**Radio-controlled toy quadcopter with propeller guards**

**Who and why**
- For beginners of 14 and over who fly in a living room. They hit walls, so the propellers need guards.
- Sold by a toy brand through chain stores. The range is tendered again every season, so the price has to hold up each year against near-identical offers.
- A cheap product: cost comes before finish and flight time.

**Volume**
- 100,000 a year.

**Targets**
- Fits the box's tray: 155 x 155 mm, 32 mm high, ready to fly.
- Under 40 g.
- Hovers for at least 3 minutes on one charge.
- Full throttle on a fresh charge lifts at least 1.7 times its own weight.
- Radio range of 25 m indoors.
- Can lean on a wall in flight, tilted up to 45 degrees, without a propeller touching or a guard staying bent.
- Still flies after a drop from a 0.75 m table; damage to a guard is allowed.

**Use**
- Dry rooms only.
- Levels itself.
- The pilot can tell nose from tail across the room.
- The nose looks as if it held a camera. It holds none.
- The user changes the battery and propellers by hand, can see which propeller goes where, and puts a damaged guard right with at most one small screwdriver.

**Must work with**
- Our 2.4 GHz handset.
- Our USB charging lead: 3.7 V, keyed two-pin connector, 2.0 mm pitch, 1 mm pins. The battery is charged outside the craft.

**Maker**
- A moulder of plastic toys with a small electronics bench.
- Its moulds open straight, without slides. Long, thin sections need about 0.7 mm at their thickest to fill.
- Final assembly is by hand with screwdrivers. Soldering is done only at the electronics bench.

**Design reasoning**

**What it has to lift**

The mass limit is 40 g and I aim for 35 g. Each of four rotors then carries 35 / 4 = 8.75 g in hover, or 0.086 N. The other load cases are a lean on a wall and a fall from a table. At 45 degrees of tilt the wall pushes back with the craft's weight, 0.4 N at the mass limit, and that may all land on one guard.

The outline settles the propeller. Guards and running gaps take about 7 mm on each side, so in 155 mm the motor pitch and the propeller diameter together can be at most 141 mm. I choose a 70 mm pitch and 55 mm propellers, which pass each other with 15 mm to spare. With the guards this comes to 139 mm square.

Geared motors would suit larger, slower propellers. Keeping the same 15 mm between them, the tray allows only 63 mm. That gain doesn't pay for four gear pairs and four more shafts with bearings, so the propellers sit straight on the motor shafts.

**Motors and cell**

The motor is a bought brushed coreless type, 7 x 16 mm with a 1 mm shaft, 1.4 ohm and 46,000 rpm without load. I estimate hover at 14,000 rpm and 0.45 mN m, against 0.6 mN m that the motor can give lastingly. Full throttle is about 20,000 rpm and needs 0.95 mN m. Stall torque is 1.9 mN m, so at that speed 1.9 x (1 - 20/46) = 1.07 mN m is left. Thrust goes with speed squared: (20/14)² = 2.0 times the weight, and less as the cell sags. The motor's own two bushes carry the rotor.

Hover takes about 0.67 A a motor, 2.8 A in all with the board and lights. Four fifths of a 220 mAh cell lasts 0.176 / 2.8 x 60 = 3.8 minutes. A 150 mAh cell gives 2.6 minutes, and about 2.7 if it saves 2 g, so it misses the target. Full throttle takes 4 x 1.3 = 5.2 A, and a 30C cell gives 30 x 0.22 = 6.6 A.

Each motor turns about 0.67² x 1.4 = 0.6 W into heat in hover. I leave a 0.5 mm gap round the can in an 8 mm opening above it, and two windows, 2.1 x 6.8 mm, low in each pod. The propeller's wash runs down past the can and out. Dry rooms allow this openness.

**Two shells, and pods for legs**

One option is to make the circuit board the frame, with motors clipped to its corners. It would span the 70 mm pitch, some 4,900 mm² of panel against 740 mm² for one that only holds the electronics, and it would still need a cover. I use two thin ABS shells instead, parted 15.5 mm above the floor. ABS is stiff, tough and takes a clean white surface. The lower shell carries everything and the upper is a lid. The motors stand in upright pods that reach the floor, so the pods are the legs, each with a die-cut rubber foot.

The walls are 0.9 mm. Full thrust on an arm is only 0.17 N, so crashes load the arms far more than flight does. At its neck an arm's two halves together measure 8.2 x 5.6 mm.

At 100,000 a year every plastic piece is injection moulded, and every opening has to come from a mould that opens straight. The pods' windows and the battery ledges are formed where core and cavity meet on faces leaning 3 degrees. The chin leans 10 degrees for the same reason: its notch for the black dummy lens needs no slide.

Each motor is pressed between four ribs in the lower shell, 0.08 mm tight, and stands on their steps with 0.8 mm beneath for its leads. Four claws of the upper shell grip the can's top and lap over its face with 0.1 mm of end float. If the plastic relaxes, the claws' lips still keep the motor in.

**The battery without a door**

The cell lies flat under the middle, with the board level above it, and the canopy tops out at 26 mm. A door would be one more piece and one more mould. Instead the cell slides in from behind under six ledges, which leave it 0.5 mm to swell. A tongue of the bay's floor, 13.8 mm wide and 1.3 mm thick, springs up behind it with two barbs 1.5 mm high. A fingertip presses about 16 mm from the root and moves the tongue 1.3 mm there to clear the barbs: 3 x 2,300 x 2.5 / 16.4³ x 1.3 = 5 N, nearer 4 N because the root gives. The strain is about 1 %. A foam pad ahead of the cell takes up the play, and a tape tab draws the cell out.

**Guards that may bend**

Guards moulded into a shell would save four pieces and a mould. But the shell would grow from about 86 to 139 mm square, and one bent rail would scrap it. I make four separate guards in polypropylene, which bends before it breaks. Each has a saddle on the pod, three struts and a rail of 104 degrees at the height of the blade tips. One screw holds it and also clamps the shells' tips. Four screws at the arms' roots keep the shells together while a guard is changed.

The weakest section is the 1.5 mm strut where its knee begins, 8.2 mm below the rail's middle. If one strut takes the whole 0.4 N straight inward, the stress is 0.4 x 8.2 / 0.33 = 10 MPa. Near the rail's end it rises by half, to 15 MPa, against some 30 MPa at yield. I estimate 2 mm of bend, and the blades are about 5 mm from the struts' tops, the nearest part of the guard.

**Propellers**

They come in two hands, and like hands stand on a diagonal, so their torques cancel and a speed difference between the diagonals turns the craft. Polypropylene blades survive knocks. They are 0.75 mm thick over most of their outer half because our moulds need that to fill, and this costs some efficiency. One or two raised pips on blade and arm show which goes where. The hub presses onto the shaft and is meant to pull off by hand.

**Electronics and leads**

The board is 22 x 33.5 x 0.8 mm, on two screws and four rests. It carries the controller, a gyroscope with accelerometer, the 2.4 GHz receiver and one transistor for each motor. The wire aerial, close to a quarter wave, runs under the canopy. Blue lights in the front arms and red in the rear shine down and tell nose from tail.

Socket, lights, motors and aerial are soldered to the loose board and tested there, so final assembly needs no iron. The motor leads rise inside each pod and are pushed into notches in two combs across the arm. The socket sits in a cradle under a rib of the upper shell, so the shells take the pull of the plug, not the solder.

**Assembly and service**

Onto the lower shell go the lens, pad, board with socket, two board screws, lights and motors. Then the upper shell is pressed on, and its claws hold it while the craft is turned over for the four root screws. Guards, their screws and the feet follow, then the propellers, and last the cell and its plug.

**Check against the brief**

- Tray: met, 139 x 139 mm and 27.3 mm to the hubs' tops.
- Mass: 35 g estimated, of which motors and cell are 11.4 + 6.5 g; to be weighed.
- Hover: 3.8 minutes worked out; to be tested.
- Lift: 2.0 times the weight worked out for a fresh cell; to be tested.
- Radio range and pairing with the handset: to be tested.
- Guards round the propellers: missed, since the blades can be reached between neighbouring guards.
- Leaning on a wall: 15 MPa and about 2 mm worked out; to be tested. A faster hit will bend a guard. At 0.4 / 2 = 0.2 N/mm, closing the 5 mm to the blades takes 0.2 x 5² / 2 = 2.5 mJ, which 35 g carry at about 0.4 m/s. This stays open: stiffer struts or a wider gap must keep the guard off the blades.
- Table drop: to be tested.
- Self-levelling: the sensors are there; the firmware is still to be written and tested.
- Nose from tail: to be tested across a room. The lights shine down and are hard to see in low flight, so the two front guards are moulded in blue, like the front lights, and the rear two in white. This needs no new mould but a second colour of spare.
- Camera look: met by the lens.
- Putting a damaged guard right: met, by changing it with one screw.
- Changing battery and propellers by hand: to be tested for the force it takes.
- Seeing which propeller goes where: to be tested, since the pips are only 0.2 mm high and white on white.
- Charging lead: voltage, pitch and pin size match; the key's shape and the polarity are to be tested with the lead.
- Moulds without slides: met. Filling: met. The blades keep 0.7 mm to their very tips, since at 0.6 mm the last half millimetre or so might not fill.
- Bench soldering only: met.
- Cost: not costed. It takes six moulds. Pieces, moulds and assembly time have to be priced before the tender.

Some weak spots remain. Between neighbouring guards there is an opening of about 62 mm, so a table's corner or a finger can reach the blades. Before release the rails must run on round the propellers until a finger no longer fits between them, with further struts so that a push can't bend their long ends into the blades, and the sum for the lean has to be worked out again. Still to be found are a root for these struts, since the saddle holds only the pod's outer side, and their thickness: at 2 mm for 0.4 N, a push of 1 N already closes the 5 mm to the blades. The model doesn't have the longer rails and further struts yet. There is no switch: plugging in powers the board, and only firmware keeps the motors off until the handset arms them. I also have the firmware cut all four motors when one stalls, which shows as 0.4 A more than the throttles ask for, lasting 0.3 s. In hover a stall adds only some 0.3 to 0.45 A to the cell's current, and at lower throttle less, so there the cut may fail to come. The board must therefore get a current sense for each motor in place of the one shunt for all; the model doesn't have these yet. Like the rest of the firmware, the cut is still to be written and tested.

design.py (build123d, millimetres) builds the pieces and their assembly, and ends with product, the parts list, where each made piece names the folder of its shop programs. Its other words: bodies: what moves as one, the first standing still; joins: how the copies of a body hold; joints: a tree, each at 0 in the pose drawn; cables: drawn only; order: each copy with the way it comes from, and how far; show: about six seconds of the product at work; limbs: a latch, tab or flap that bends as part of its piece; yearly: how many are made in a year; spec: the ratings, loads, sizes and flows of such a product; drives: what moves each axis; balances: it walks, flies, swims or balances. Part 1 of 2:

FILE: design.py
"""Toy quadcopter: two moulded shells, four coreless motors with three-blade propellers, four guards.

The nose points to -y, and +x is the craft's own left. On an arm, u runs outward from the motor and v across.
"""

import functools
import math
from itertools import accumulate

from build123d import *


# Layout
MOTOR_PITCH = 70
ARM_REACH = MOTOR_PITCH / math.sqrt(2)
CLOCKWISE, ANTICLOCKWISE = -1, 1
ROTORS = {  # direction of the arm, sense from above, direction of the first blade
    "front left": (-45, CLOCKWISE, 50),
    "rear left": (45, ANTICLOCKWISE, -13),
    "rear right": (135, CLOCKWISE, 65),
    "front right": (225, ANTICLOCKWISE, 42),
}
ARMS = [Rot(0, 0, angle) * Pos(ARM_REACH, 0, 0) for angle, _, _ in ROTORS.values()]
ABOVE, BELOW = 1, -1
SEAM = 15.5
WALL, RIB = 0.9, 0.9
DRAFT, BOSS_DRAFT, SHUT_OFF_DRAFT = 2, 0.7, 3
PLAY, LEAD_IN = 0.1, 0.3  # on each side, between moulded faces that locate each other

# Fuselage rows: y, half width, height above the seam, depth below it, fullness above and below (2 is an ellipse)
FUSELAGE = [
    (-24.5, 2.6, 1.2, 7.6, 2.4, 2.8),
    (-23.5, 4.4, 2.1, 8.4, 2.2, 2.7),
    (-21.5, 6.5, 3.6, 9.1, 2.1, 2.4),
    (-18, 9.2, 6.1, 9.6, 2.0, 2.2),
    (-14, 11.4, 8.2, 9.6, 2.0, 2.3),
    (-7, 13.2, 10.0, 8.2, 2.0, 2.4),
    (2, 13.6, 10.6, 5.8, 2.1, 2.6),
    (10, 13.2, 10.5, 3.6, 2.2, 3.0),
    (17, 12.0, 10.0, 2.5, 2.3, 3.4),
    (24, 9.8, 8.8, 2.4, 2.4, 3.6),
    (29, 7.4, 6.9, 2.4, 2.6, 3.6),
    (31.5, 5.4, 4.8, 2.3, 2.8, 3.6),
]
NOSE_TIP, TAIL_END = FUSELAGE[0][0], FUSELAGE[-1][0]
NOSE_ROOM = -22  # where the canopy's hollow begins
CHIN_Y, CHIN_SLOPE = -22.6, 10  # the lens's face, at the seam

# Arm rows: u, then as for the fuselage; the pod's head ends in half an ellipse
HEAD_HALF, HEAD_TIP, HEAD_TOP, HEAD_DEEP = 6.4, 9.5, 19.4, 2.8
HEAD_HIGH = HEAD_TOP - SEAM
HEAD_ROUNDING = [(0, 0, 5), (24, 0, 5), (45, 0, 5), (60, 0.2, 4.4), (72, 0.5, 3.6), (83, 1.2, 3)]  # angle, drop, fullness
ARM = [
    (-41, 8.4, 6.4, 3.6, 2.4, 2.8),
    (-34, 7.6, 5.2, 3.4, 2.4, 2.8),
    (-28, 5.9, 4.1, 3.1, 2.5, 2.8),
    (-21, 4.5, 3.1, 2.9, 2.6, 3.0),
    (-14, 4.1, 2.7, 2.9, 2.8, 3.0),
    (-9, 4.9, 3.3, 2.9, 3.4, 3.2),
    (-4, 6.1, HEAD_HIGH, HEAD_DEEP, 4.6, 3.4),
    *[
        (HEAD_TIP * math.sin(math.radians(a)), HEAD_HALF * math.cos(math.radians(a)), HEAD_HIGH - drop, HEAD_DEEP, n, 3.4)
        for a, drop, n in HEAD_ROUNDING
    ],
]
ROOT_BLEND = 4
ARM_ROOM = {ABOVE: 6.2, BELOW: 1.8}  # where each half's hollow ends

# Pod: a cone about the motor, drawn out toward the arm as a fairing for the leads
POD_R, POD_TAPER = 4.2, 0.13  # radius at the floor, and its growth with height
POD_FAIRING = [(0.6, 5.3), (3.4, 6.1), (6.2, 7.2), (9, 8.5), (11.8, 10.4), (14, 12.6), (16, 14.4)]  # z, reach inward
POD_BOTTOM = POD_FAIRING[0][0]
WINDOW_W, WINDOW_Z = 2.1, (4, 10.8)
WINDOW_SHUT = 4.4  # radius at which core and cavity meet at the sill; it leaves a shallow flute below
FOOT_D, FOOT_T = 6, 1
POD_FLOOR = FOOT_T + WALL

# Coreless motor 7 x 16
MOTOR_D, MOTOR_L, MOTOR_EDGE, MOTOR_CAP = 7, 16, 0.4, 0.4
MOTOR_NOSE_D, MOTOR_NOSE_H, SHAFT_D, SHAFT_OUT = 2.5, 0.5, 1, 5
MOTOR_SEAT = 2.7
MOTOR_TOP = MOTOR_SEAT + MOTOR_L
MOTOR_RIBS, MOTOR_RIB_TOP, MOTOR_STEP, RIB_GRIP = (45, 125, 235, 315), 11, 0.8, 0.08
OPENING_D = 8  # in the pod's head: the propeller's wash runs down round the can and out of the windows
CLAWS, CLAW_W, CLAW_Z, CLAW_LIP_D = 4, 1.6, 16.4, 5.8  # they grip the can's top and lap over its face
CRUSH_R, CRUSH = 0.3, 0.1  # a knife edge on each claw, which the can crushes by so much across

# Thread-forming screws 1.4
SCREW_D, SCREW_HEAD_D, SCREW_HEAD_H, SCREW_POINT, PILOT_D, CLEAR_D, BOSS_D = 1.4, 2.7, 1.15, 1.1, 1.1, 1.6, 2.9
BOARD_SCREW_L, ROOT_SCREW_L, POD_SCREW_L, TIP_ROOM = 4, 5, 6, 0.6
ROOT_SCREW_U, ROOT_SCREW_Z, RECESS_D = -29.5, 13.5, 3.2
ROOT_SEAT = ROOT_SCREW_Z + WALL
POD_SCREW_U, POD_SCREW_Z, REGISTER_D, REGISTER_H = 7.4, 12.2, 2.8, 0.4

# Guard
SADDLE_Z, SADDLE_BACK = (11.6, 14), 3.2
RAIL_R, RAIL_Z, RAIL_W, RAIL_H, RAIL_ARC, RAIL_END = 34, 24.8, 1.3, 2.1, 104, 0.5
STRUT_ROOT_D, STRUT_D, STRUT_Z, STRUT_SPREAD, STRUT_BEND = 2.1, 1.5, 12.8, 34, 5
STRUT_PATH = [(6.8, STRUT_Z), (11, STRUT_Z), (31, 17.2), (RAIL_R - 0.5, RAIL_Z)]  # radius, z

# Propeller, from the underside of its hub
HUB_Z, HUB_D, HUB_H, HUB_FOOT_D, HUB_CROWN_D = 19.8, 3.6, 7.5, 3.4, 3
HUB_BORE, HUB_GRIP = 1.2, 0.08  # three flats in the bore grip the shaft by so much across
HUB_BORE_DEPTH = MOTOR_TOP + SHAFT_OUT - HUB_Z  # the shaft's end stops the hub 0.6 clear of the motor
DIMPLE_D, DIMPLE_DEPTH = 1.2, 2.2
BLADES, BLADE_Z, BLADE_BAND, BLADE_CAMBER = 3, 5.1, 1.4, 0.04
BLADE_EDGE = 0.2  # the land at the trailing edge
AEROFOIL = [(0.03, 0.6), (0.12, 0.9), (0.33, 1), (0.6, 0.95), (0.84, 0.76)]  # share of the chord, share of the thickness
BLADE = [  # radius, leading edge, trailing edge, blade angle, and the least thickness that PP fills
    (1, 1.2, -1.1, 30, 1.2),
    (4, 1.6, -2.6, 27, 1.05),
    (9, 2.1, -5.7, 21, 0.85),
    (13, 2.3, -5.6, 18, 0.8),
    (18, 2.3, -4.9, 14, 0.75),
    (23, 2.1, -3.9, 11, 0.75),
    (25.5, 1.8, -3.1, 10, 0.75),
    (26.9, 1.1, -2.1, 9, 0.7),
    (27.5, 0.3, -1.0, 9, 0.7),
]

# Each blade bears as many pips as the arm that its propeller belongs on
PIPS = {CLOCKWISE: 1, ANTICLOCKWISE: 2}
PIP_D, PIP_H, PIP_PITCH, BLADE_PIP_R, ARM_PIP_U = 0.9, 0.2, 1.6, 6, -6.5

# Nose lens
LENS_D, LENS_DROP, LENS_FLANGE, LENS_LAP, LENS_EDGE = 7.4, 4.4, 0.9, 0.6, 0.4
LENS_EYE_D, LENS_EYE_H = 4.6, 0.6

# Battery and its bay
CELL_W, CELL_L, CELL_T, CELL_HEAD, CELL_EDGE = 20, 27, 7, 3, 1.5
BAY_Z, BAY_HALF, BAY_FRONT, BAY_REAR, BAY_TOP = 3.4, 11.5, -13.8, 17.1, 14.3
BAY_CORNER, BAY_EDGE, BAY_DRAFT, FLOOR_T = 1.8, 1.5, 1, 1.3
BAY_FLOOR = BAY_Z + FLOOR_T
SWELLING = 0.5
LEDGE_Z, LEDGE_X, LEDGE_L, LEDGE_PITCH, GUIDE_X = BAY_FLOOR + CELL_T + SWELLING, 7.5, 3.2, 9.9, 10.4  # three a side
LEDGE_TOP = LEDGE_Z + WALL
LATCH_W, LATCH_ROOT, LATCH_SLIT = 13.8, -3.2, 1.2  # the latch is a tongue of the floor
FINGER_D, FINGER_Y = 9.6, 18
BARB_H, BARB_L, BARB_LAND, LATCH_SWING = 1.5, 2.2, 0.5, 6
BARB_Y = BAY_REAR - BARB_L
CELL_Y = BARB_Y - CELL_L / 2
TAB_W, TAB_L, TAB_T = 3.5, 10, 0.2  # the end of the head's tape, folded to pull on
PAD_W, PAD_H, PAD_T, PAD_Y, PAD_Z = 8, 4, 4, -15, 9.5

# Control board
BOARD_W, BOARD_L, BOARD_T, BOARD_CORNER, BOARD_TAIL = 22, 30, 0.8, 2.5, 3.5
BOARD_Z = 17.4
BOARD_TOP = BOARD_Z + BOARD_T
BOARD_SCREWS = [(-9, 0), (9, 0)]
BOARD_REST, POST_D = (8.3, 10.7), 1.4
MOTOR_PADS = [(9.4, 9.6), (9.4, 7.8)]  # in the rear left quarter, plus first; the other quarters mirror it
LIGHT_PADS = [(7.4, 13.4), (5.8, 13.4)]
POWER_PADS = [(1.3, 13.3), (-1.3, 13.3)]
AERIAL_PAD = (0, -13.7)
SIGNAL_HOLE, POWER_HOLE = 0.6, 1
MOTOR_WIRE, LIGHT_WIRE, POWER_WIRE, AERIAL_WIRE = 0.5, 0.3, 1, 0.5

# Two-pin battery connector, 2.0 mm pitch with 1 mm pins
SOCKET_W, SOCKET_L, SOCKET_H, SOCKET_Z, PIN_PITCH, PIN_D, PIN_L = 6.6, 8, 4, 16.3, 2, 1, 3.5
PLUG_W, PLUG_H, PLUG_IN, PLUG_OUT, PLUG_KEY, PLUG_GRIP = 5, 2.8, 5, 6, 0.6, 1.2
SOCKET_Y = TAIL_END - WALL - 3 * PLAY  # its mouth
CRADLE_L, CRADLE_TOP = 4.2, 17.3

# Lights, 1.8 mm LEDs
LIGHT_D, LIGHT_DOME, LIGHT_BODY = 1.8, 1.6, (3.3, 2.4, 1.4)
LIGHT_U, LIGHT_Z, LIGHT_HOLE, LIGHT_SEAT_L = -19, 14.2, 2, 5

# Combs across each arm: their notches hold the leads, and their tongues enter the upper shell
OUTER_COMB, INNER_COMB = (-12, [0]), (-25.5, [-2.2, 2.2])  # u, and v of the notches: the motor's, then the light's
COMB_T, NOTCH_W, NOTCH_Z, TONGUE_H = 1.2, 2 * MOTOR_WIRE, 14.2, 0.8

ON_FLOOR = (Align.CENTER, Align.CENTER, Align.MIN)
HANGING = (Align.CENTER, Align.CENTER, Align.MAX)
CHIN = Pos(0, CHIN_Y, SEAM) * Rot(CHIN_SLOPE, 0, 0)  # x across the lens's face, y into the nose


def tan(degrees):
    return math.tan(math.radians(degrees))


def on_arms(u, z=0):
    return [place * Pos(u, 0, z) for place in ARMS]


def in_quarters(spots):
    return [(sx * x, sy * y) for sx in (1, -1) for sy in (1, -1) for x, y in spots]


# Sculpted bodies


def row_at(rows, x):
    """The row at x, on curves that pass through the given rows and never overshoot them."""
    rates = [[(q - p) / (b[0] - a[0]) for p, q in zip(a, b)] for a, b in zip(rows, rows[1:])]
    inner = [[2 * p * q / (p + q) if p * q > 0 else 0 for p, q in zip(a, b)] for a, b in zip(rates, rates[1:])]
    slopes = [rates[0], *inner, rates[-1]]
    k = max(0, min(sum(row[0] <= x for row in rows) - 1, len(rows) - 2))
    h = rows[k + 1][0] - rows[k][0]
    t = (x - rows[k][0]) / h
    return [
        (1 + 2 * t) * (1 - t) ** 2 * a + t * (1 - t) ** 2 * h * p + t * t * (3 - 2 * t) * b + t * t * (t - 1) * h * q
        for a, b, p, q in zip(rows[k], rows[k + 1], slopes[k], slopes[k + 1])
    ]


def stations(rows, start, end, count):
    """Places from start to end, evenly spaced along the outline that the rows draw."""
    fine = [row_at(rows, start + (end - start) * k / 300) for k in range(301)]
    run = [0, *accumulate(math.dist(a[:3], b[:3]) for a, b in zip(fine, fine[1:]))]
    along = [(length, row[0]) for length, row in zip(run, fine)]
    return [row_at(along, run[-1] * k / (count - 1))[1] for k in range(count)]


def arch(x, half, high, n, side, past=0.4):
    """Half a superellipse across x, on one side of the seam and with draft; its ends run past the seam."""
    rise, lean = high + past, tan(DRAFT) * (high + past)
    half = (half + lean * past / rise) / (1 - (past / rise) ** n) ** (1 / n)
    points = []
    for k in range(13):
        c, s = math.cos(k * math.pi / 12), abs(math.sin(k * math.pi / 12))
        r = (abs(c) ** n + s**n) ** (-1 / n)
        points.append(Vector(x, (half - lean * r * s) * r * c, SEAM + side * (rise * r * s - past)))
    ends = [Vector(0, -lean, way * side * rise) * (math.pi / 12) for way in (1, -1)]
    curve = Edge.make_spline(points, ends, parameters=list(range(13)), scale=False)
    return Wire([curve, Edge.make_line(points[-1], points[0])])


def half_body(rows, side, wall, start, end):
    """The smooth solid through the rows on one side of the seam; with a wall, the room inside it."""
    high, full = (2, 4) if side == ABOVE else (3, 5)
    sections = []
    for x in stations(rows, start, end, 24):
        row, before, after = row_at(rows, x), row_at(rows, x - 0.1), row_at(rows, x + 0.1)
        half, rise = (row[i] - wall * math.hypot(1, (after[i] - before[i]) / 0.2) for i in (1, high))
        sections.append(arch(x, half, rise, row[full], side))
    rim = Plane.XY.offset(SEAM - side * wall / 4)
    return Solid.make_loft(sections).split(rim, Keep.TOP if side == ABOVE else Keep.BOTTOM)


@functools.cache
def fuselage(side, wall=0):
    start = NOSE_TIP + wall / WALL * (NOSE_ROOM - NOSE_TIP if side == ABOVE else WALL)
    solid = half_body(FUSELAGE, side, wall, start, TAIL_END).rotate(Axis.Z, 90)
    solid = solid.split(Plane((0, TAIL_END - PLAY - wall, SEAM), z_dir=(0, 1, side * tan(1))), Keep.BOTTOM)
    return solid if side == ABOVE else solid.split(Plane(CHIN * Pos(0, wall, 0) * Rot(-90, 0, 0)), Keep.TOP)


@functools.cache
def arm(side, wall=0):
    tip = ARM[-1][0]
    end = tip + (ARM_ROOM[side] - tip) * math.sqrt(wall / WALL)
    solid = half_body(ARM, side, wall, ARM[0][0], end)
    solid = solid.split(Plane((end - PLAY / 2, 0, SEAM), z_dir=(1, 0, side * tan(1))), Keep.BOTTOM)
    if side == BELOW and not wall:  # the flat seat of the guard's saddle
        corner = Plane((SADDLE_BACK - PLAY, -HEAD_TIP, 0))
        solid = solid.cut(Solid.make_box(HEAD_TIP, 2 * HEAD_TIP, SADDLE_Z[1], corner))
    return solid


def airframe(side):
    """The fuselage with its four arms blended into it."""
    arms = [place * arm(side) for place in ARMS]
    whole = fuselage(side).fuse(*arms)
    roots = [edge for edge in new_edges(fuselage(side), *arms, combined=whole) if edge.bounding_box().size.Z > WALL]
    return whole.fillet(ROOT_BLEND, roots)


def pod_radius(z):
    return POD_R + POD_TAPER * z


@functools.cache
def pod(wall=0):
    low, high = POD_BOTTOM + (POD_FLOOR - POD_BOTTOM) * wall / WALL, SEAM + (wall / 2 if wall else -WALL)
    sections = []
    for k in range(7):
        z = low + (high - low) * k / 6
        r, reach = pod_radius(z) - wall, row_at(POD_FAIRING, z)[1] - wall * (1.05 + 0.4 * (z / SEAM) ** 2)
        level = Plane.XY.offset(z)
        sections.append(Wire([Edge.make_circle(r, level, -90, 90), Edge.make_ellipse(reach, r, level, 90, 270)]))
    return Solid.make_loft(sections)


@functools.cache
def bay(wall=0):
    """The battery box; with a wall, its room, which opens to the rear."""
    with BuildPart() as box:
        with BuildSketch(Plane.XY.offset(BAY_Z + FLOOR_T * wall / WALL)):
            with Locations((0, BAY_FRONT + wall)):
                RectangleRounded(2 * (BAY_HALF - wall), 2 * CELL_L, BAY_CORNER - wall, align=(Align.CENTER, Align.MIN))
        extrude(amount=(SEAM if wall else BAY_TOP) - BAY_Z - wall, taper=-BAY_DRAFT)
        fillet(box.edges().group_by(Axis.Z)[0], BAY_EDGE - wall)
        split(bisect_by=Plane((0, BAY_REAR, BAY_Z), z_dir=(0, 1, -tan(SHUT_OFF_DRAFT))), keep=Keep.BOTTOM)
    return box.part


# Features of the shells


def post(d, z0, z1):
    """A round boss or hole, d across at z0, that widens by its draft toward z1."""
    way = Plane((0, 0, z0), z_dir=(0, 0, z1 - z0))
    return Solid.make_cone(d / 2, d / 2 + tan(BOSS_DRAFT) * abs(z1 - z0), abs(z1 - z0), way)


def cone(d0, d1, z0, z1):
    """A lead-in, d0 across at z0 and d1 at z1."""
    return Solid.make_cone(d0 / 2, d1 / 2, abs(z1 - z0), Plane((0, 0, z0), z_dir=(0, 0, z1 - z0)))


def pilot(z0, z1):
    """The hole of a thread-forming screw, from its mouth at z0 to z1."""
    mouth = cone(CLEAR_D, PILOT_D, z0, z0 + math.copysign(LEAD_IN, z1 - z0))
    return post(PILOT_D - tan(BOSS_DRAFT) * abs(z1 - z0), z1, z0).fuse(mouth)


def block(width, y0, y1, z0, z1):
    """A box that is centred on x = 0."""
    return Solid.make_box(width, y1 - y0, z1 - z0, Plane((-width / 2, y0, z0)))


def motor_claw():
    """It comes down over the can's top with a lead-in; its crushed edge keeps the can from turning, and its lip from rising."""
    r, back, lip = MOTOR_D / 2 + PLAY, OPENING_D / 2 + WALL * 0.7, MOTOR_TOP + PLAY
    with BuildPart() as claw:
        with BuildSketch(Plane.XZ):
            Polygon(
                (r, CLAW_Z), (back, CLAW_Z), (back, lip), (back - 2 * LEAD_IN, HEAD_TOP - PLAY / 2),
                (CLAW_LIP_D / 2, HEAD_TOP - PLAY / 2), (CLAW_LIP_D / 2, lip), (r, lip), align=None,
            )
        extrude(amount=CLAW_W / 2, both=True)
        with BuildSketch(Plane.XY.offset(CLAW_Z)):
            with Locations(((MOTOR_D - CRUSH) / 2 + CRUSH_R, 0)):
                RegularPolygon(CRUSH_R, 3, rotation=180)
        extrude(amount=lip - CLAW_Z)
        add(cone(2 * (r + LEAD_IN), 2 * (r - LEAD_IN), CLAW_Z, CLAW_Z + 3 * LEAD_IN), mode=Mode.SUBTRACT)
    return claw.part


def motor_rib():
    """One of the ribs that grip the can, with a lead-in at its top; the can stands on its step, clear of its leads."""
    r, top, root = (MOTOR_D - RIB_GRIP) / 2, MOTOR_RIB_TOP, POD_FLOOR - WALL / 3
    with BuildPart() as rib:
        with BuildSketch(Plane.XY.offset(top)):
            Rectangle(2 * HEAD_TIP, RIB)
        extrude(amount=top - root, dir=(0, 0, -1), taper=-BOSS_DRAFT)
        with BuildSketch(Plane.XZ):
            Polygon(
                (r - MOTOR_STEP - PLAY, root), (HEAD_TIP - 1, root), (HEAD_TIP - 1, top), (r + 2 * LEAD_IN, top),
                (r + PLAY, top - 1), (r, MOTOR_SEAT), (r - MOTOR_STEP, MOTOR_SEAT),
                align=None,
            )
        extrude(amount=RIB, both=True, mode=Mode.INTERSECT)
    return rib.part


def window_core(width=WINDOW_W, bottom=WINDOW_Z[0]):
    """The core's pads, which run down to the windows' sills; from sill to lintel they lean by the shut-off's draft."""
    sill, lintel, top = *WINDOW_Z, SEAM + WALL
    shut = WINDOW_SHUT + (lintel - sill) * tan(SHUT_OFF_DRAFT)
    with BuildPart() as pads:
        with BuildSketch(Plane.XZ):
            Polygon(
                (0, 0), (WINDOW_SHUT - sill * tan(BOSS_DRAFT), 0), (WINDOW_SHUT, sill), (shut, lintel),
                (shut + (top - lintel) * tan(BOSS_DRAFT), top), (0, top), align=None,
            )
        revolve(axis=Axis.Z)
        with BuildSketch(Plane.XY.offset(bottom)):
            Rectangle(width, 2 * HEAD_HALF)
        extrude(amount=SEAM, taper=-BOSS_DRAFT, mode=Mode.INTERSECT)
    return pads.part


def window_blades():
    """The cavity's blades, which rise to the windows' lintels and shut on the core's pads."""
    with BuildPart() as blades:
        with BuildSketch(Plane.XY.offset(WINDOW_Z[1])):
            Rectangle(WINDOW_W, 2 * HEAD_HALF)
        extrude(amount=WINDOW_Z[1] - POD_BOTTOM / 2, dir=(0, 0, -1), taper=-BOSS_DRAFT)
        add(window_core(2 * WINDOW_W, 0), mode=Mode.SUBTRACT)
    return blades.part


def sills():
    """They keep the wall's thickness behind the flutes."""
    with BuildPart() as pads:
        with BuildSketch(Plane.XY.offset(POD_FLOOR)):
            Circle(POD_R)
            Rectangle(WINDOW_W + WALL, 2 * POD_R, mode=Mode.INTERSECT)
        extrude(amount=WINDOW_Z[0] - POD_FLOOR)
        add(post(MOTOR_D + 1.5 * PLAY, POD_FLOOR, WINDOW_Z[0]), mode=Mode.SUBTRACT)
    return pads.part


def tip_hole():
    """The tip stays solid round its screw; the countersink takes the upper shell's cone."""
    mouth = REGISTER_D + PLAY
    return post(CLEAR_D, SADDLE_Z[1] - PLAY, SEAM).fuse(cone(CLEAR_D, mouth, SEAM - (mouth - CLEAR_D) / 2, SEAM))


def root_hole():
    """From below: the head's recess, the screw's hole, and the spigot's socket with its lead-in."""
    with BuildPart() as hole:
        add(post(RECESS_D, ROOT_SCREW_Z, SADDLE_Z[0]))
        add(post(CLEAR_D, ROOT_SCREW_Z - PLAY, SEAM))
        add(post(BOSS_D + PLAY, ROOT_SEAT, SEAM))
        add(cone(BOSS_D, BOSS_D + PLAY + 2 * LEAD_IN, SEAM - LEAD_IN - PLAY / 2, SEAM))
    return hole.part


def light_hole():
    mouth = cone(LIGHT_HOLE - PLAY, LIGHT_HOLE + 1.5 * LEAD_IN, LIGHT_Z - LEAD_IN, LIGHT_Z)
    return post(LIGHT_HOLE, LIGHT_Z - 2 * LIGHT_DOME, LIGHT_Z).fuse(mouth)


def comb(u, notches):
    """A rib across the lower arm; the leads are pushed down its notches, well below the seam."""
    half = min(row_at(ARM, u + end)[1] for end in (COMB_T / 2, -COMB_T / 2)) - WALL - PLAY
    top, across = SEAM + TONGUE_H, Plane.YZ.offset(u)
    with BuildPart() as rib:
        with BuildSketch(across):
            with Locations((0, SEAM)):
                Rectangle(2 * HEAD_HALF, 2 * HEAD_DEEP, align=(Align.CENTER, Align.MAX))
        extrude(amount=COMB_T / 2, both=True)
        add(arm(BELOW, WALL / 2), mode=Mode.INTERSECT)
        with BuildSketch(across):
            Polygon((-half, SEAM), (half, SEAM), (half - LEAD_IN, top), (LEAD_IN - half, top), align=None)
        extrude(amount=COMB_T / 2, both=True)
        with BuildSketch(across):
            with Locations(*((v, NOTCH_Z) for v in notches)):
                Rectangle(NOTCH_W, top - NOTCH_Z, align=(Align.CENTER, Align.MIN))
            with Locations(*((v, top) for v in notches)):
                RegularPolygon(NOTCH_W / 2 + LEAD_IN, 4)
        extrude(amount=COMB_T, both=True, mode=Mode.SUBTRACT)
    return rib.part


def light_seat():
    """The light drops between two cheeks onto a thickened floor; they also bridge its hole in the arm."""
    half, low = LIGHT_BODY[1] / 2 + PLAY, SEAM - HEAD_DEEP + WALL * 0.7
    with BuildPart() as seat:
        with BuildSketch(Plane.YZ.offset(LIGHT_U)):
            Polygon(
                (0, low), (half + RIB, low), (half + RIB, SEAM), (half + LEAD_IN, SEAM), (half, SEAM - LEAD_IN),
                (half, LIGHT_Z), (0, LIGHT_Z), align=None,
            )
            mirror(about=Plane.YZ)
        extrude(amount=LIGHT_SEAT_L / 2, both=True)
    return seat.part


def ledge_block():
    """A ledge over the cell's edge, with all that lies beneath it."""
    with BuildPart() as column:
        with BuildSketch(Plane.XY.offset(LEDGE_TOP)):
            with Locations((LEDGE_X, 0)):
                Rectangle(LEDGE_X, LEDGE_L, align=(Align.MIN, Align.CENTER))
        extrude(amount=LEDGE_TOP - BAY_Z + PLAY, dir=(0, 0, -1), taper=-SHUT_OFF_DRAFT)
    return column.part


def ledge_blade():
    """The cavity's blade under a ledge: it leaves a vent in the floor, a guide on the wall and a lead-in at each end."""
    end, rise = LEDGE_L / 2 + PLAY, 2 * LEAD_IN
    with BuildPart() as blade:
        add(ledge_block())
        split(bisect_by=Plane((GUIDE_X, 0, LEDGE_Z), z_dir=(1, 0, tan(BAY_DRAFT))), keep=Keep.BOTTOM)
        with BuildSketch(Plane.YZ):
            with Locations((0, LEDGE_Z)):
                Polygon(
                    (end - WALL, 0), (end, rise), (end, SEAM), (-end, SEAM), (-end, rise), (WALL - end, 0), align=None,
                )
        extrude(amount=BAY_HALF, mode=Mode.SUBTRACT)
    return blade.part


LEDGES = [Rot(0, 0, turn) * Pos(0, k * LEDGE_PITCH) for turn in (0, 180) for k in (-1, 0, 1)]


def pip():
    """It stands on z = 0, and its root reaches into the wall."""
    return cone(PIP_D + PIP_H, PIP_D - PIP_H, -PIP_H / 2, PIP_H)


def socket_room():
    half = SOCKET_H / 2 + PLAY
    return block(SOCKET_W + 2 * PLAY, SOCKET_Y - SOCKET_L - PLAY, SOCKET_Y + PLAY, SOCKET_Z - half, SOCKET_Z + half)


def socket_lead_in(z):
    """The flare of the socket's seat, at its mouth's height z."""
    with BuildPart() as flare:
        with BuildSketch(Plane.XY.offset(z)):
            with Locations((0, SOCKET_Y - SOCKET_L - PLAY - LEAD_IN)):
                Rectangle(SOCKET_W + 2 * (PLAY + LEAD_IN), SOCKET_L - WALL, align=(Align.CENTER, Align.MIN))
        extrude(amount=2 * LEAD_IN, both=True, taper=30)
    return flare.part


def plug_window():
    half = PLUG_H / 2 + 2 * PLAY
    return block(PLUG_W + 4 * PLAY, SOCKET_Y - WALL, TAIL_END + WALL, SOCKET_Z - half, SOCKET_Z + half)


def shield(grow, y0, y1):
    """The lens's outline, grown all round, from y0 to y1 behind the chin's face."""
    with BuildPart() as plate:
        with BuildSketch(Plane.XZ.offset(-y0)):
            with Locations((0, -LENS_DROP)):
                Circle(LENS_D / 2 + grow)
                Rectangle(LENS_D + 2 * grow, LENS_D, align=(Align.CENTER, Align.MIN))
        extrude(amount=y1 - y0, dir=(0, 1, 0))
    return plate.part


# Made pieces


def make_upper_shell():
    with BuildPart() as shell:
        add(airframe(ABOVE))
        add(fuselage(ABOVE, WALL), mode=Mode.SUBTRACT)
        for place in ARMS:
            add(place * arm(ABOVE, WALL), mode=Mode.SUBTRACT)

        # The openings over the motors, and the claws in them
        with Locations(*ARMS):
            add(Solid.make_cylinder(OPENING_D / 2, HEAD_TOP, Plane.XY.offset(SEAM)), mode=Mode.SUBTRACT)
            add([motor_claw().rotate(Axis.Z, (k + 0.5) * 360 / CLAWS) for k in range(CLAWS)])

        # The bosses at the arms' roots are the spigots that locate the shells; a cone centres each tip
        with Locations(*on_arms(ROOT_SCREW_U)):
            add(post(BOSS_D, ROOT_SEAT + LEAD_IN, SEAM + row_at(ARM, ROOT_SCREW_U)[2] - WALL * 0.7))
            add(cone(BOSS_D - 2 * LEAD_IN, BOSS_D, ROOT_SEAT, ROOT_SEAT + LEAD_IN))
            add(pilot(ROOT_SEAT, ROOT_SCREW_Z + ROOT_SCREW_L + TIP_ROOM), mode=Mode.SUBTRACT)
        with Locations(*on_arms(POD_SCREW_U)):
            add(post(REGISTER_D, SEAM, HEAD_TOP - WALL * 0.7))
            add(cone(REGISTER_D - 2 * REGISTER_H, REGISTER_D, SEAM - REGISTER_H, SEAM))
            add(pilot(SEAM - REGISTER_H, POD_SCREW_Z + POD_SCREW_L + TIP_ROOM), mode=Mode.SUBTRACT)

        # Posts that keep the lights in their seats
        with Locations(*on_arms(LIGHT_U)):
            add(post(POST_D, LIGHT_Z + LIGHT_BODY[2] + PLAY, SEAM + row_at(ARM, LIGHT_U)[2] - WALL / 2))

        # Pips that tell each arm's hand
        for place, (_, sense, _) in zip(on_arms(ARM_PIP_U, SEAM + row_at(ARM, ARM_PIP_U)[2] - PLAY / 2), ROTORS.values()):
            with Locations(place), GridLocations(0, PIP_PITCH, 1, PIPS[sense]):
                add(pip())

        # A rib across the tail holds the power socket down
        with BuildSketch(Plane.XY.offset(SOCKET_Z + SOCKET_H / 4), mode=Mode.PRIVATE) as rib:
            with Locations((0, SOCKET_Y - SOCKET_L / 2)):
                Rectangle(BOARD_W, RIB)
        add(extrude(rib.sketch, amount=SEAM, taper=-BOSS_DRAFT, mode=Mode.PRIVATE) & fuselage(ABOVE, WALL / 2))
        add([socket_room(), socket_lead_in(SOCKET_Z + SOCKET_H / 4), plug_window()], mode=Mode.SUBTRACT)
    return shell.part


def make_lower_shell():
    with BuildPart() as shell:
        add(airframe(BELOW))
        add(bay())
        with Locations(*ARMS):
            add(pod())
        add(fuselage(BELOW, WALL), mode=Mode.SUBTRACT)
        add(bay(WALL), mode=Mode.SUBTRACT)
        for place in ARMS:
            add(place * arm(BELOW, WALL), mode=Mode.SUBTRACT)

        # Pods: cooling windows, motor ribs and the recess of the foot
        with Locations(*ARMS):
            add(pod(WALL) - sills(), mode=Mode.SUBTRACT)
            add(window_blades() + window_core(), mode=Mode.SUBTRACT)
            add([motor_rib().rotate(Axis.Z, angle) & pod(WALL * 0.6) for angle in MOTOR_RIBS])
            add(post(FOOT_D + 2 * PLAY, FOOT_T, 0), mode=Mode.SUBTRACT)

        # Along each arm: the spigot's socket, two combs, the light's seat, and the three holes
        with Locations(*ARMS):
            socket = post(RECESS_D + 2 * WALL, SEAM, ROOT_SCREW_Z - WALL * 0.7).moved(Pos(ROOT_SCREW_U, 0))
            add([socket, comb(*INNER_COMB), light_seat(), comb(*OUTER_COMB)])
            holes = ((ROOT_SCREW_U, root_hole()), (LIGHT_U, light_hole()), (POD_SCREW_U, tip_hole()))
            add([hole.moved(Pos(u, 0)) for u, hole in holes], mode=Mode.SUBTRACT)

        # Ledges keep the cell down, and carry the board clear of it on two bosses and four rests
        add(Compound([place * ledge_block() for place in LEDGES]) & fuselage(BELOW, WALL / 2).fuse(bay(WALL / 2)))
        with Locations(*LEDGES):
            add(ledge_blade(), mode=Mode.SUBTRACT)
        with Locations(*BOARD_SCREWS):
            add(post(BOSS_D - PLAY, BOARD_Z, LEDGE_TOP) - pilot(BOARD_Z, BOARD_TOP - BOARD_SCREW_L - TIP_ROOM))
        with Locations(*in_quarters([BOARD_REST])):
            add(post(POST_D, BOARD_Z, LEDGE_TOP))

        # The wall that backs the battery pad, with a post that lets the board in one way round only
        with BuildSketch(Plane.XY.offset(LEDGE_Z), mode=Mode.PRIVATE) as wall:
            with Locations((0, PAD_Y - RIB / 2)):
                Rectangle(BOARD_W, RIB)
        backing = extrude(wall.sketch, amount=LEDGE_Z - BAY_FLOOR, dir=(0, 0, -1), taper=-BOSS_DRAFT, mode=Mode.PRIVATE)
        add(backing & fuselage(BELOW, WALL / 2))
        with Locations((0, -BOARD_L / 2 - 2 * PLAY - POST_D / 2)):
            add(post(POST_D, BOARD_TOP, SEAM - row_at(FUSELAGE, PAD_Y)[3] + WALL / 2))

        # Latch: two square barbs stand behind the cell, with a finger's notch between them. 4 N bend it clear
        with BuildSketch(Plane.YZ):
            with Locations((BARB_Y, BAY_FLOOR)):
                Polygon((0, 0), (BARB_L, 0), (BARB_LAND, BARB_H), (0, BARB_H), align=None)
        extrude(amount=LATCH_W / 2, both=True)
        with BuildSketch(Plane.XY.offset(BAY_Z - PLAY)):
            with Locations((0, (LATCH_ROOT + FINGER_Y) / 2)), GridLocations(LATCH_W + LATCH_SLIT, 0, 2, 1):
                SlotOverall(FINGER_Y - LATCH_ROOT, LATCH_SLIT, rotation=90)
            with Locations((0, FINGER_Y)):
                Circle(FINGER_D / 2)
        extrude(amount=FLOOR_T + BARB_H + 2 * PLAY, mode=Mode.SUBTRACT)

        # Cradle of the power socket: a bed, tall cheeks with a lead-in, and a low back that its leads pass over
        back, width = SOCKET_Y - SOCKET_L - PLAY - RIB, SOCKET_W + 2 * (PLAY + RIB)
        bed = SOCKET_Z - SOCKET_H / 2 - PLAY
        add(block(SOCKET_W - WALL, back + RIB, SOCKET_Y + WALL / 2, bed - WALL / 2, bed))
        with BuildSketch(Plane.XY.offset(CRADLE_TOP)):
            with Locations((0, back + CRADLE_L / 2)):
                Rectangle(width, CRADLE_L)
        extrude(amount=CRADLE_TOP - SEAM + row_at(FUSELAGE, back)[3] - WALL / 2, dir=(0, 0, -1), taper=-BOSS_DRAFT)
        add(block(2 * PIN_PITCH, back - PLAY, SOCKET_Y - SOCKET_L, SOCKET_Z - POWER_WIRE, CRADLE_TOP), mode=Mode.SUBTRACT)
        add([socket_room(), socket_lead_in(CRADLE_TOP), plug_window()], mode=Mode.SUBTRACT)

        # The lens's notch
        add(CHIN * shield(PLAY - LENS_LAP, -PLAY, WALL + PLAY), mode=Mode.SUBTRACT)
    return shell.part


def make_nose_lens():
    """A dummy lens; its groove slides down the notch in the chin, and the canopy closes over it."""
    face = -PLAY - LENS_FLANGE
    with BuildPart() as lens:
        add(shield(0, face, -PLAY))
        fillet(lens.faces().sort_by(Axis.Y)[0].edges(), LENS_EDGE)
        add(shield(-LENS_LAP, -PLAY, WALL + PLAY))
        add(shield(0, WALL + PLAY, WALL + PLAY + LENS_FLANGE))
        with BuildSketch(Plane.XY.offset(-LENS_DROP)):
            with BuildLine():
                Polyline((0, face - LENS_EYE_H), (0, face), (LENS_EYE_D / 2, face))
                TangentArc((0, face - LENS_EYE_H), (LENS_EYE_D / 2, face), tangent=(1, 0))
            make_face()
        revolve(axis=Axis((0, 0, -LENS_DROP), (0, 1, 0)))
        split(bisect_by=Plane.XY.rotated((-CHIN_SLOPE, 0, 0)), keep=Keep.BOTTOM)
    return lens.part


def strut():
    """Stout at the saddle, it tapers to its knee and keeps that size up to the rail."""

    def across(leg):
        return Plane(leg @ 0, x_dir=(leg % 0).cross(Vector(0, 1, 0)), z_dir=leg % 0)

    with BuildPart() as rod:
        with BuildLine(Plane.XZ) as path:
            FilletPolyline(*STRUT_PATH, radius=STRUT_BEND)
        root, lift, span, knee, riser = path.wire().order_edges()
        for legs, d in (([root, lift], STRUT_ROOT_D), ([knee, riser], STRUT_D)):
            with BuildSketch(across(legs[0])):
                Circle(d / 2)
            sweep(path=Wire(legs))
        with Locations(across(span)):
            Cone(STRUT_ROOT_D / 2, STRUT_D / 2, span.length, align=ON_FLOOR)
        fillet(rod.faces().filter_by(GeomType.PLANE).sort_by(Axis.Z)[-1].edges(), RAIL_END)
    return rod.part


def guard():
    """It bends in a crash, and one screw changes it."""
    low, high = SADDLE_Z
    with BuildPart() as guard:
        # Rail
        with BuildSketch(Plane.XZ.rotated((0, 0, -RAIL_ARC / 2))):
            with Locations((RAIL_R, RAIL_Z)):
                SlotOverall(RAIL_H, RAIL_W, rotation=90)
        revolve(axis=Axis.Z, revolution_arc=RAIL_ARC)
        fillet(guard.faces().filter_by(GeomType.PLANE).edges(), RAIL_END)

        with PolarLocations(0, 3, -STRUT_SPREAD, 2 * STRUT_SPREAD, endpoint=True):
            add(strut())

        # The saddle hugs the pod under its head, where the pod's screw clamps it
        with BuildSketch(Plane.XY.offset(low)):
            Ellipse(HEAD_TIP - PLAY, HEAD_HALF + LEAD_IN)
            split(bisect_by=Plane.YZ.offset(SADDLE_BACK))
        extrude(amount=high - low)
        with Locations((0, 0, low)):
            Cone(*(pod_radius(z) + PLAY for z in SADDLE_Z), high - low, align=ON_FLOOR, mode=Mode.SUBTRACT)
        with Locations((POD_SCREW_U, 0, low)):
            Cylinder(CLEAR_D / 2, high - low, align=ON_FLOOR, mode=Mode.SUBTRACT)
        with BuildSketch(Plane.XY.offset(low)):  # the head's recess shortens the soft length that the screw clamps
            SlotCenterToCenter(2 * POD_SCREW_U, SCREW_HEAD_D + 2 * PLAY)
        extrude(amount=POD_SCREW_Z - low, mode=Mode.SUBTRACT)
    return guard.part


def make_front_guard():
    """One mould makes all four guards; the front pair's colour tells nose from tail."""
    return guard()


def make_rear_guard():
    return guard()


def camber_point(r, share, sense):
    """The middle of the blade's thickness at radius r, that share of the chord behind the leading edge."""
    _, lead, trail, angle, _ = row_at(BLADE, r)
    y, bow = lead + share * (trail - lead), 4 * share * (1 - share) * BLADE_CAMBER * (lead - trail)
    return Vector(r, sense * y, BLADE_Z + y * tan(angle) + bow)


BLADE_STATIONS = stations(BLADE, BLADE[0][0], BLADE[-1][0], 18)


def blade(sense):
    """A cambered aerofoil, with a round nose and a tapered tail."""
    sections = []
    for r in BLADE_STATIONS:
        thick = [*((share, full * row_at(BLADE, r)[4]) for share, full in AEROFOIL), (1, BLADE_EDGE)]
        top, under = ([camber_point(r, share, sense) + Vector(0, 0, side * t / 2) for share, t in thick] for side in (ABOVE, BELOW))
        nose, steps = camber_point(r, 0, sense), [0, *(math.sqrt(share) for share, _ in thick)]
        skins = []
        for side, points in ((ABOVE, top), (BELOW, under)):
            ways = [Vector(0, 0, side * thick[0][1] / 2 / steps[1]), (points[-1] - points[-2]) * 1.1 / (1 - steps[-2])]
            skins.append(Edge.make_spline([nose, *points], ways, parameters=steps, scale=False))
        sections.append(Wire([skins[0], Edge.make_line(top[-1], under[-1]), skins[1]]))
    return Solid.make_loft(sections)


def propeller(sense):
    crown, shoulder = (HUB_CROWN_D / 2, HUB_H), (HUB_D / 2, BLADE_Z + BLADE_BAND)
    with BuildPart() as prop:
        with BuildSketch(Plane.XZ):
            with BuildLine():
                Polyline(crown, (0, HUB_H), (0, 0), (HUB_FOOT_D / 2, 0), (HUB_D / 2, BLADE_Z - BLADE_BAND), shoulder)
                TangentArc(shoulder, crown, tangent=(-tan(DRAFT), 1))
            make_face()
        revolve(axis=Axis.Z)
        with PolarLocations(0, BLADES):
            add(blade(sense))
            for k in range(PIPS[sense]):
                r = BLADE_PIP_R + k * PIP_PITCH
                crest = camber_point(r, AEROFOIL[2][0], sense) + Vector(0, 0, row_at(BLADE, r)[4] / 2)
                add(pip().moved(Location(crest, (sense * row_at(BLADE, r)[3], 0, 0))))

        # Press fit on the motor's 1 mm shaft: it beds into three flats, so the hub isn't stretched all round
        with BuildSketch():
            Circle(HUB_BORE / 2)
            RegularPolygon((SHAFT_D - HUB_GRIP) / 2, 3, major_radius=False, mode=Mode.INTERSECT)
        extrude(amount=HUB_BORE_DEPTH, mode=Mode.SUBTRACT)
        Cone(HUB_BORE / 2 + LEAD_IN / 2, HUB_BORE / 2 - LEAD_IN, 1.5 * LEAD_IN, align=ON_FLOOR, mode=Mode.SUBTRACT)
        add(post(DIMPLE_D, HUB_H - DIMPLE_DEPTH, HUB_H), mode=Mode.SUBTRACT)
    return prop.part


def make_clockwise_propeller():
    return propeller(CLOCKWISE)


def make_anticlockwise_propeller():
    return propeller(ANTICLOCKWISE)


def board_outline():
    """The rear corners' cuts run on to a tail, which carries the shunt."""
    x, y, c, t = BOARD_W / 2, BOARD_L / 2, BOARD_CORNER, BOARD_TAIL
    return [(x - c - t, y + t), (x, y - c), (x, c - y), (x - c, -y), (c - x, -y), (-x, c - y), (-x, y - c), (c + t - x, y + t)]


def make_control_board():
    with BuildPart() as board:
        with BuildSketch():
            Polygon(*board_outline()[::-1], align=None)
            with Locations(*BOARD_SCREWS):
                Circle(CLEAR_D / 2, mode=Mode.SUBTRACT)
            with Locations(*in_quarters(MOTOR_PADS + LIGHT_PADS), AERIAL_PAD):
                Circle(SIGNAL_HOLE / 2, mode=Mode.SUBTRACT)
            with Locations(*POWER_PADS):
                Circle(POWER_HOLE / 2, mode=Mode.SUBTRACT)
        extrude(amount=BOARD_T)
    return board.part


def make_battery_pad():
    """Polyurethane foam of 40 kPa, at its free thickness. Squeezed by 1.1, it holds the cell against the barbs with 1.3 N,
    and throws it onto them when the latch is bent aside."""
    with BuildPart() as pad:
        Box(PAD_W, PAD_H, PAD_T, align=ON_FLOOR)
    return pad.part


def make_foot():
    with BuildPart() as foot:
        Cylinder(FOOT_D / 2, FOOT_T, align=ON_FLOOR)
    return foot.part


# Bought pieces


def make_motor_can():
    with BuildPart() as can:
        Cylinder(MOTOR_D / 2, MOTOR_L, align=HANGING)
        fillet(can.edges().group_by(Axis.Z)[-1], MOTOR_EDGE)
        Cylinder(MOTOR_NOSE_D / 2, MOTOR_NOSE_H, align=ON_FLOOR)
        with Locations((0, 0, -MOTOR_L)):  # the brush cap lies inside the rolled rim
            Cylinder(MOTOR_D / 2 - 0.5, MOTOR_CAP, align=ON_FLOOR, mode=Mode.SUBTRACT)
        with Locations((0, 0, MOTOR_NOSE_H)):
            Cylinder(SHAFT_D / 2 + 0.03, MOTOR_L - 1.5, align=HANGING, mode=Mode.SUBTRACT)
    return can.part


def make_motor_shaft():
    with BuildPart() as shaft:
        with Locations((0, 0, SHAFT_OUT)):
            Cylinder(SHAFT_D / 2, SHAFT_OUT + MOTOR_L - 3, align=HANGING)
        chamfer(shaft.edges().group_by(Axis.Z)[-1], 0.1)
    return shaft.part


def make_battery():
    with BuildPart() as cell:
        with Locations((0, -CELL_HEAD / 2)):
            Box(CELL_W, CELL_L - CELL_HEAD, CELL_T, align=ON_FLOOR)
        fillet(cell.edges().filter_by(Axis.Y), CELL_EDGE)
        fillet(cell.faces().sort_by(Axis.Y)[0].edges(), CELL_EDGE / 2)
        with Locations((0, (CELL_L - CELL_HEAD) / 2)):  # protection board under tape
            Box(CELL_W - 3 * CELL_EDGE, CELL_HEAD, CELL_T - CELL_EDGE, align=ON_FLOOR)
        with Locations(((CELL_W - 3 * CELL_EDGE - TAB_T) / 2, (CELL_L + TAB_L) / 2, CELL_T - CELL_EDGE)):
            Box(TAB_T, TAB_L, TAB_W, align=HANGING)
    return cell.part


def plug_section():
    """The two upper corners are cut off, so that the plug enters one way up only."""
    with BuildSketch(Plane.XZ) as section:
        Rectangle(PLUG_W, PLUG_H)
        chamfer(section.vertices().group_by(Axis.Y)[-1], PLUG_KEY)
    return section.sketch


def make_power_socket():
    with BuildPart() as socket:
        Box(SOCKET_W, SOCKET_L, SOCKET_H, align=(Align.CENTER, Align.MAX, Align.CENTER))
        extrude(plug_section(), amount=PLUG_IN, mode=Mode.SUBTRACT)
        with BuildSketch(Plane.XZ.offset(PLUG_IN)):
            with GridLocations(PIN_PITCH, 0, 2, 1):
                Circle(PIN_D / 2)
        extrude(amount=-PIN_L)
    return socket.part


def make_battery_plug():
    with BuildPart() as plug:
        extrude(plug_section(), amount=PLUG_IN)
        extrude(plug_section(), amount=-PLUG_OUT)
        with Locations((0, PLUG_OUT - PLUG_GRIP / 2)):  # a flange for the fingernails
            Box(PLUG_W + PLUG_GRIP, PLUG_GRIP, PLUG_H)
        with BuildSketch(Plane.XZ.offset(PLUG_IN)):
            with GridLocations(PIN_PITCH, 0, 2, 1):
                Circle(PIN_D / 2)
        extrude(amount=-PIN_L - LEAD_IN, mode=Mode.SUBTRACT)
    return plug.part


def make_light():
    with BuildPart() as light:
        Cylinder(LIGHT_D / 2, LIGHT_DOME, align=HANGING)
        fillet(light.edges().group_by(Axis.Z)[0], 0.4 * LIGHT_D)
        Box(*LIGHT_BODY, align=ON_FLOOR)
    return light.part


def make_screw(length):
    with BuildPart() as screw:
        Cylinder(SCREW_HEAD_D / 2, SCREW_HEAD_H, align=ON_FLOOR)
        fillet(screw.edges().group_by(Axis.Z)[-1], SCREW_HEAD_H / 2)
        with Locations((0, 0, SCREW_HEAD_H)):  # cross recess
            for turn in (0, 90):
                Box(SCREW_D, SCREW_D / 4, SCREW_HEAD_H / 2, rotation=(0, 0, turn), align=HANGING, mode=Mode.SUBTRACT)
        Cylinder(SCREW_D / 2, length - SCREW_POINT, align=HANGING)
        with Locations((0, 0, SCREW_POINT - length)):
            Cone(SCREW_D / 10, SCREW_D / 2, SCREW_POINT, align=HANGING)
    return screw.part


def hubs(sense):
    """Where the propellers of one hand stand."""
    pairs = zip(ARMS, ROTORS.values())
    return [Pos(place.position) * Pos(0, 0, HUB_Z) * Rot(0, 0, first) for place, (_, way, first) in pairs if way == sense]

if __name__ == "__main__":
    front_guard, rear_guard, foot, light = make_front_guard(), make_rear_guard(), make_foot(), make_light()
    clockwise, anticlockwise = make_clockwise_propeller(), make_anticlockwise_propeller()
    can, shaft = make_motor_can(), make_motor_shaft()
    board_screw, shell_screw, pod_screw = make_screw(BOARD_SCREW_L), make_screw(ROOT_SCREW_L), make_screw(POD_SCREW_L)
    upward = Rot(180, 0, 0)
    lights = on_arms(LIGHT_U, LIGHT_Z)
    assembly = Compound(children=[
        Location() * make_upper_shell(),  # Upper shell-1
        Location() * make_lower_shell(),  # Lower shell-1
        CHIN * make_nose_lens(),  # Nose lens-1
        *[place * front_guard for place in (ARMS[0], ARMS[3])],  # Front guard
        *[place * rear_guard for place in (ARMS[1], ARMS[2])],  # Rear guard
        *[place * foot for place in ARMS],  # Foot
        *[place * can for place in on_arms(0, MOTOR_TOP)],  # Motor can
        *[place * shaft for place in on_arms(0, MOTOR_TOP)],  # Motor shaft
        *[place * clockwise for place in hubs(CLOCKWISE)],  # Clockwise propeller
        *[place * anticlockwise for place in hubs(ANTICLOCKWISE)],  # Anticlockwise propeller
        Location((0, 0, BOARD_Z)) * make_control_board(),  # Control board-1
        Location((0, PAD_Y, PAD_Z), (-90, 0, 0)) * make_battery_pad(),  # Battery pad-1
        Location((0, CELL_Y, BAY_FLOOR)) * make_battery(),  # Battery-1
        Location((0, SOCKET_Y, SOCKET_Z)) * make_power_socket(),  # Power socket-1
        Location((0, SOCKET_Y, SOCKET_Z)) * make_battery_plug(),  # Battery plug-1
        *[place * light for place in (lights[0], lights[3])],  # Front light
        *[place * light for place in (lights[1], lights[2])],  # Rear light
        *[Location((x, y, BOARD_TOP)) * board_screw for x, y in BOARD_SCREWS],  # Board screw
        *[place * upward * shell_screw for place in on_arms(ROOT_SCREW_U, ROOT_SCREW_Z)],  # Shell screw
        *[place * upward * pod_screw for place in on_arms(POD_SCREW_U, POD_SCREW_Z)],  # Pod screw
    ])


# Wiring. Each way is a list of points with their headings.

UP, DOWN, FORWARD, REARWARD = (0, 0, 1), (0, 0, -1), (0, -1, 0), (0, 1, 0)
INWARD = (-1, 0, 0)
UNDER_BOARD, IN_NOTCH, LEAD_LOOP, LEAD_BEND = BOARD_Z - 2.2, NOTCH_Z + 0.4, 5, 3.1


def along_arm(way):
    """From an arm's u, v and z to the rear left arm."""
    turn = Rot(0, 0, ROTORS["rear left"][0])
    return [((turn * Pos(ARM_REACH + u, v, z)).position, (turn * Pos(*heading)).position) for (u, v, z), heading in way]


def into_pad(x, y, heading):
    """From under the board up into a pad's hole."""
    start = Vector(x, y, UNDER_BOARD) - Vector(heading).normalized() * (BOARD_Z - UNDER_BOARD)
    return [(start, heading), ((x, y, BOARD_Z), UP)]


def motor_lead(k):
    """Out of the brush cap, up the pod's fairing, through both combs, and past the light and the spigot on the flank's side."""
    v = (MOTOR_WIRE / 2, -MOTOR_WIRE / 2)[k]
    way = [
        ((-1.2, v, MOTOR_SEAT + MOTOR_CAP), (-1, 0, -1.3)),
        ((-3, v, POD_FLOOR + 0.3), INWARD),
        ((-4.85, v, 3.7), (-0.25, 0, 1)),
        ((-6.5, v, 10), (-0.45, 0, 1)),
        ((OUTER_COMB[0] - COMB_T / 3, OUTER_COMB[1][0] + v, IN_NOTCH), INWARD),
        ((LIGHT_U + LIGHT_SEAT_L / 2, -2.65, IN_NOTCH + 0.2 - v), INWARD),
        ((LIGHT_U - LIGHT_SEAT_L / 2, -2.65, IN_NOTCH + 0.2 - v), INWARD),
        ((INNER_COMB[0], INNER_COMB[1][0] + v, IN_NOTCH), INWARD),
        ((ROOT_SCREW_U, v - 3.3, IN_NOTCH + 0.1), (-1, -0.1, 0)),
    ]
    return along_arm(way) + into_pad(*MOTOR_PADS[k], (-1, -0.8, 0))


def light_lead(k):
    """From the light, through the inner comb and past the spigot on the other side."""
    v = (-LIGHT_WIRE, LIGHT_WIRE)[k]
    way = [
        ((LIGHT_U - LIGHT_BODY[0] / 2, v, LIGHT_Z + LIGHT_BODY[2] / 2), INWARD),
        ((INNER_COMB[0] + COMB_T / 2, INNER_COMB[1][1] + v / 2, IN_NOTCH), INWARD),
        ((ROOT_SCREW_U, v + 3.2, IN_NOTCH), INWARD),
    ]
    return along_arm(way) + into_pad(*LIGHT_PADS[k], (-1, -0.3 - 0.4 * k, 0))


def socket_lead(k):
    """Down in an S from the socket's back, and up in a quarter turn into the board."""
    pad, back = Vector(*POWER_PADS[k], BOARD_Z), Vector((PIN_PITCH / 2, -PIN_PITCH / 2)[k], SOCKET_Y - SOCKET_L, SOCKET_Z)
    dip, knee = pad + Vector(0, 1, -1) * LEAD_BEND, pad + Vector(0, 1 - math.sqrt(0.5), -math.sqrt(0.5)) * LEAD_BEND
    return [(back, FORWARD), ((back + dip) / 2, (0, -1, -0.7)), (dip, FORWARD), (knee, (0, -1, 1)), (pad, UP)]


def battery_lead(k):
    """The loop is the slack that lets the plug be drawn."""
    x, back = (PIN_PITCH / 2, -PIN_PITCH / 2)[k], SOCKET_Y + PLUG_OUT
    return [
        ((x, CELL_Y + CELL_L / 2, BAY_FLOOR + CELL_T / 2), REARWARD),
        ((x, back, SOCKET_Z - 2 * LEAD_LOOP), REARWARD),
        ((x, back + LEAD_LOOP, SOCKET_Z - LEAD_LOOP), UP),
        ((x, back, SOCKET_Z), FORWARD),
    ]


AERIAL = [((*AERIAL_PAD, BOARD_TOP), UP), ((0, -10.5, 21.5), (0, 1, 0.3)), ((0, 2, 23), REARWARD), ((0, 12, 23), REARWARD)]


def cable(d, colour, way, angle=45):
    """A lead along that way, mirrored into the quarter of the arm at that angle."""
    signs = (math.copysign(1, math.cos(math.radians(angle))), math.copysign(1, math.sin(math.radians(angle))), 1)
    through = [["frame", *([round(s * c, 3) for s, c in zip(signs, v)] for v in spot)] for spot in way]
    return {"d": d, "finish": f"{colour} plastic", "through": through}


def copies(name, count):
    return [f"{name}-{k + 1}" for k in range(count)]


LEAD_COLOURS = {CLOCKWISE: ("red", "blue"), ANTICLOCKWISE: ("white", "black")}
PROPELLERS = ["Clockwise propeller-1", "Anticlockwise propeller-1", "Clockwise propeller-2", "Anticlockwise propeller-2"]
CANS, SHAFTS, LIGHTS = copies("Motor can", 4), copies("Motor shaft", 4), copies("Front light", 2) + copies("Rear light", 2)
MOTOR = "coreless motor 7 x 16, shaft 1, 3.7 V, 46000 rpm, 1.4 ohm"
CONNECTOR = "keyed, 2.0 mm pitch, 1 mm solid pins, 9 A, 15 A peak"
FULL_RPM, FULL_AMPS, CELL_VOLTS, CELL_AMPS = 20000, 1.3, 3.7, 6.6
SHELL_WHITE, SOFT_WHITE = "#f4f4f4 plastic", "#f1f0e9 plastic"


def spin(*turns):
    """Turns of the four rotors since the start, each in its own sense."""
    return {name: 360 * n for name, n in zip(ROTORS, turns)}


product = {
    "name": "Toy quadcopter with propeller guards",
    "yearly": 100000,
    "pieces": {
        "Upper shell": {"folder": "upper_shell", "material": "ABS", "finish": SHELL_WHITE},
        "Lower shell": {"folder": "lower_shell", "material": "ABS", "finish": SHELL_WHITE},
        "Nose lens": {"folder": "nose_lens", "material": "ABS", "finish": "black plastic"},
        "Front guard": {"folder": "front_guard", "material": "PP", "finish": "blue plastic"},
        "Rear guard": {"folder": "rear_guard", "material": "PP", "finish": SOFT_WHITE},
        "Clockwise propeller": {"folder": "clockwise_propeller", "material": "PP", "finish": SOFT_WHITE},
        "Anticlockwise propeller": {"folder": "anticlockwise_propeller", "material": "PP", "finish": SOFT_WHITE},
        "Control board": {"folder": "control_board", "material": "FR4", "finish": "green"},
        "Battery pad": {"folder": "battery_pad", "material": "foam", "finish": "dark grey foam"},
        "Foot": {"folder": "foot", "material": "rubber", "finish": "black rubber"},
        "Motor can": {"bought": MOTOR, "material": "steel, nickel plated", "finish": "nickel", "grams": 2.7},
        "Motor shaft": {"bought": MOTOR, "material": "stainless steel", "finish": "steel", "grams": 0.15},
        "Battery": {
            "bought": "lithium polymer pouch cell 702025, 3.7 V, 220 mAh, 30C, 60C burst, with 12 A protection board and pull tab",
            "material": "foil pouch, lithium polymer", "finish": "silver foil", "grams": 6.5,
        },
        "Power socket": {
            "bought": f"two-pin battery socket, {CONNECTOR}",
            "material": "PA6", "finish": "white plastic", "grams": 0.25,
        },
        "Battery plug": {
            "bought": f"two-pin battery plug, {CONNECTOR}",
            "material": "PA6", "finish": "white plastic", "grams": 0.2,
        },
        "Front light": {"bought": "LED 1.8 mm, blue, 20 mA, on leads", "material": "epoxy", "finish": "blue plastic", "grams": 0.05},
        "Rear light": {"bought": "LED 1.8 mm, red, 20 mA, on leads", "material": "epoxy", "finish": "red plastic", "grams": 0.05},
        "Board screw": {"bought": f"TAPPING {SCREW_D}x{BOARD_SCREW_L}"},
        "Shell screw": {"bought": f"TAPPING {SCREW_D}x{ROOT_SCREW_L}"},
        "Pod screw": {"bought": f"TAPPING {SCREW_D}x{POD_SCREW_L}"},
    },
    "bodies": {"frame": ["Upper shell-1"], **{f"{name} rotor": [s, p] for name, s, p in zip(ROTORS, SHAFTS, PROPELLERS)}},
    "joins": [
        *[[can, shell, "press"] for can in CANS for shell in ("Upper shell-1", "Lower shell-1")],
        *[[prop, shaft, "press"] for prop, shaft in zip(PROPELLERS, SHAFTS)],
        *[[foot, "Lower shell-1", "glue"] for foot in copies("Foot", 4)],
        ["Battery pad-1", "Lower shell-1", "glue"],
        ["Battery-1", "Lower shell-1", "snap"],
        ["Battery plug-1", "Power socket-1", "press"],  # only its sprung contacts grip, and a hand draws it
    ],
    "joints": [
        {"name": name, "type": "hinge", "on": "frame", "moves": f"{name} rotor", "at": list(place.position), "axis": [0, 0, sense]}
        for (name, (_, sense, _)), place in zip(ROTORS.items(), on_arms(0, MOTOR_TOP))
    ],
    # A fingertip in the notch bends the battery's latch away from the cell, and the tab draws the cell out
    "limbs": [{
        "name": "battery latch", "of": "Lower shell-1", "at": [0, LATCH_ROOT, BAY_Z + FLOOR_T / 2], "axis": [-1, 0, 0],
        "box": [[-(LATCH_W + PLAY) / 2, LATCH_ROOT, BAY_Z - PLAY], [(LATCH_W + PLAY) / 2, FINGER_Y, BAY_FLOOR + BARB_H + PLAY]],
        "range": [0, LATCH_SWING],
    }],
    # Direct drive. Rated is the lasting torque at 0.9 A, peak the stall torque at 2.6 A, speed that under the propeller.
    # Hover takes 0.45 mN m at 14,000 rpm, with 0.6 W of heat in each motor, for about four minutes;
    # a burst of full throttle takes 0.95 mN m and lifts twice the weight.
    "drives": [
        {"joint": name, "by": [can, shaft], "rated": 0.0006, "peak": 0.0019, "speed": FULL_RPM * 6, "brake": False}
        for name, can, shaft in zip(ROTORS, CANS, SHAFTS)
    ],
    "balances": True,
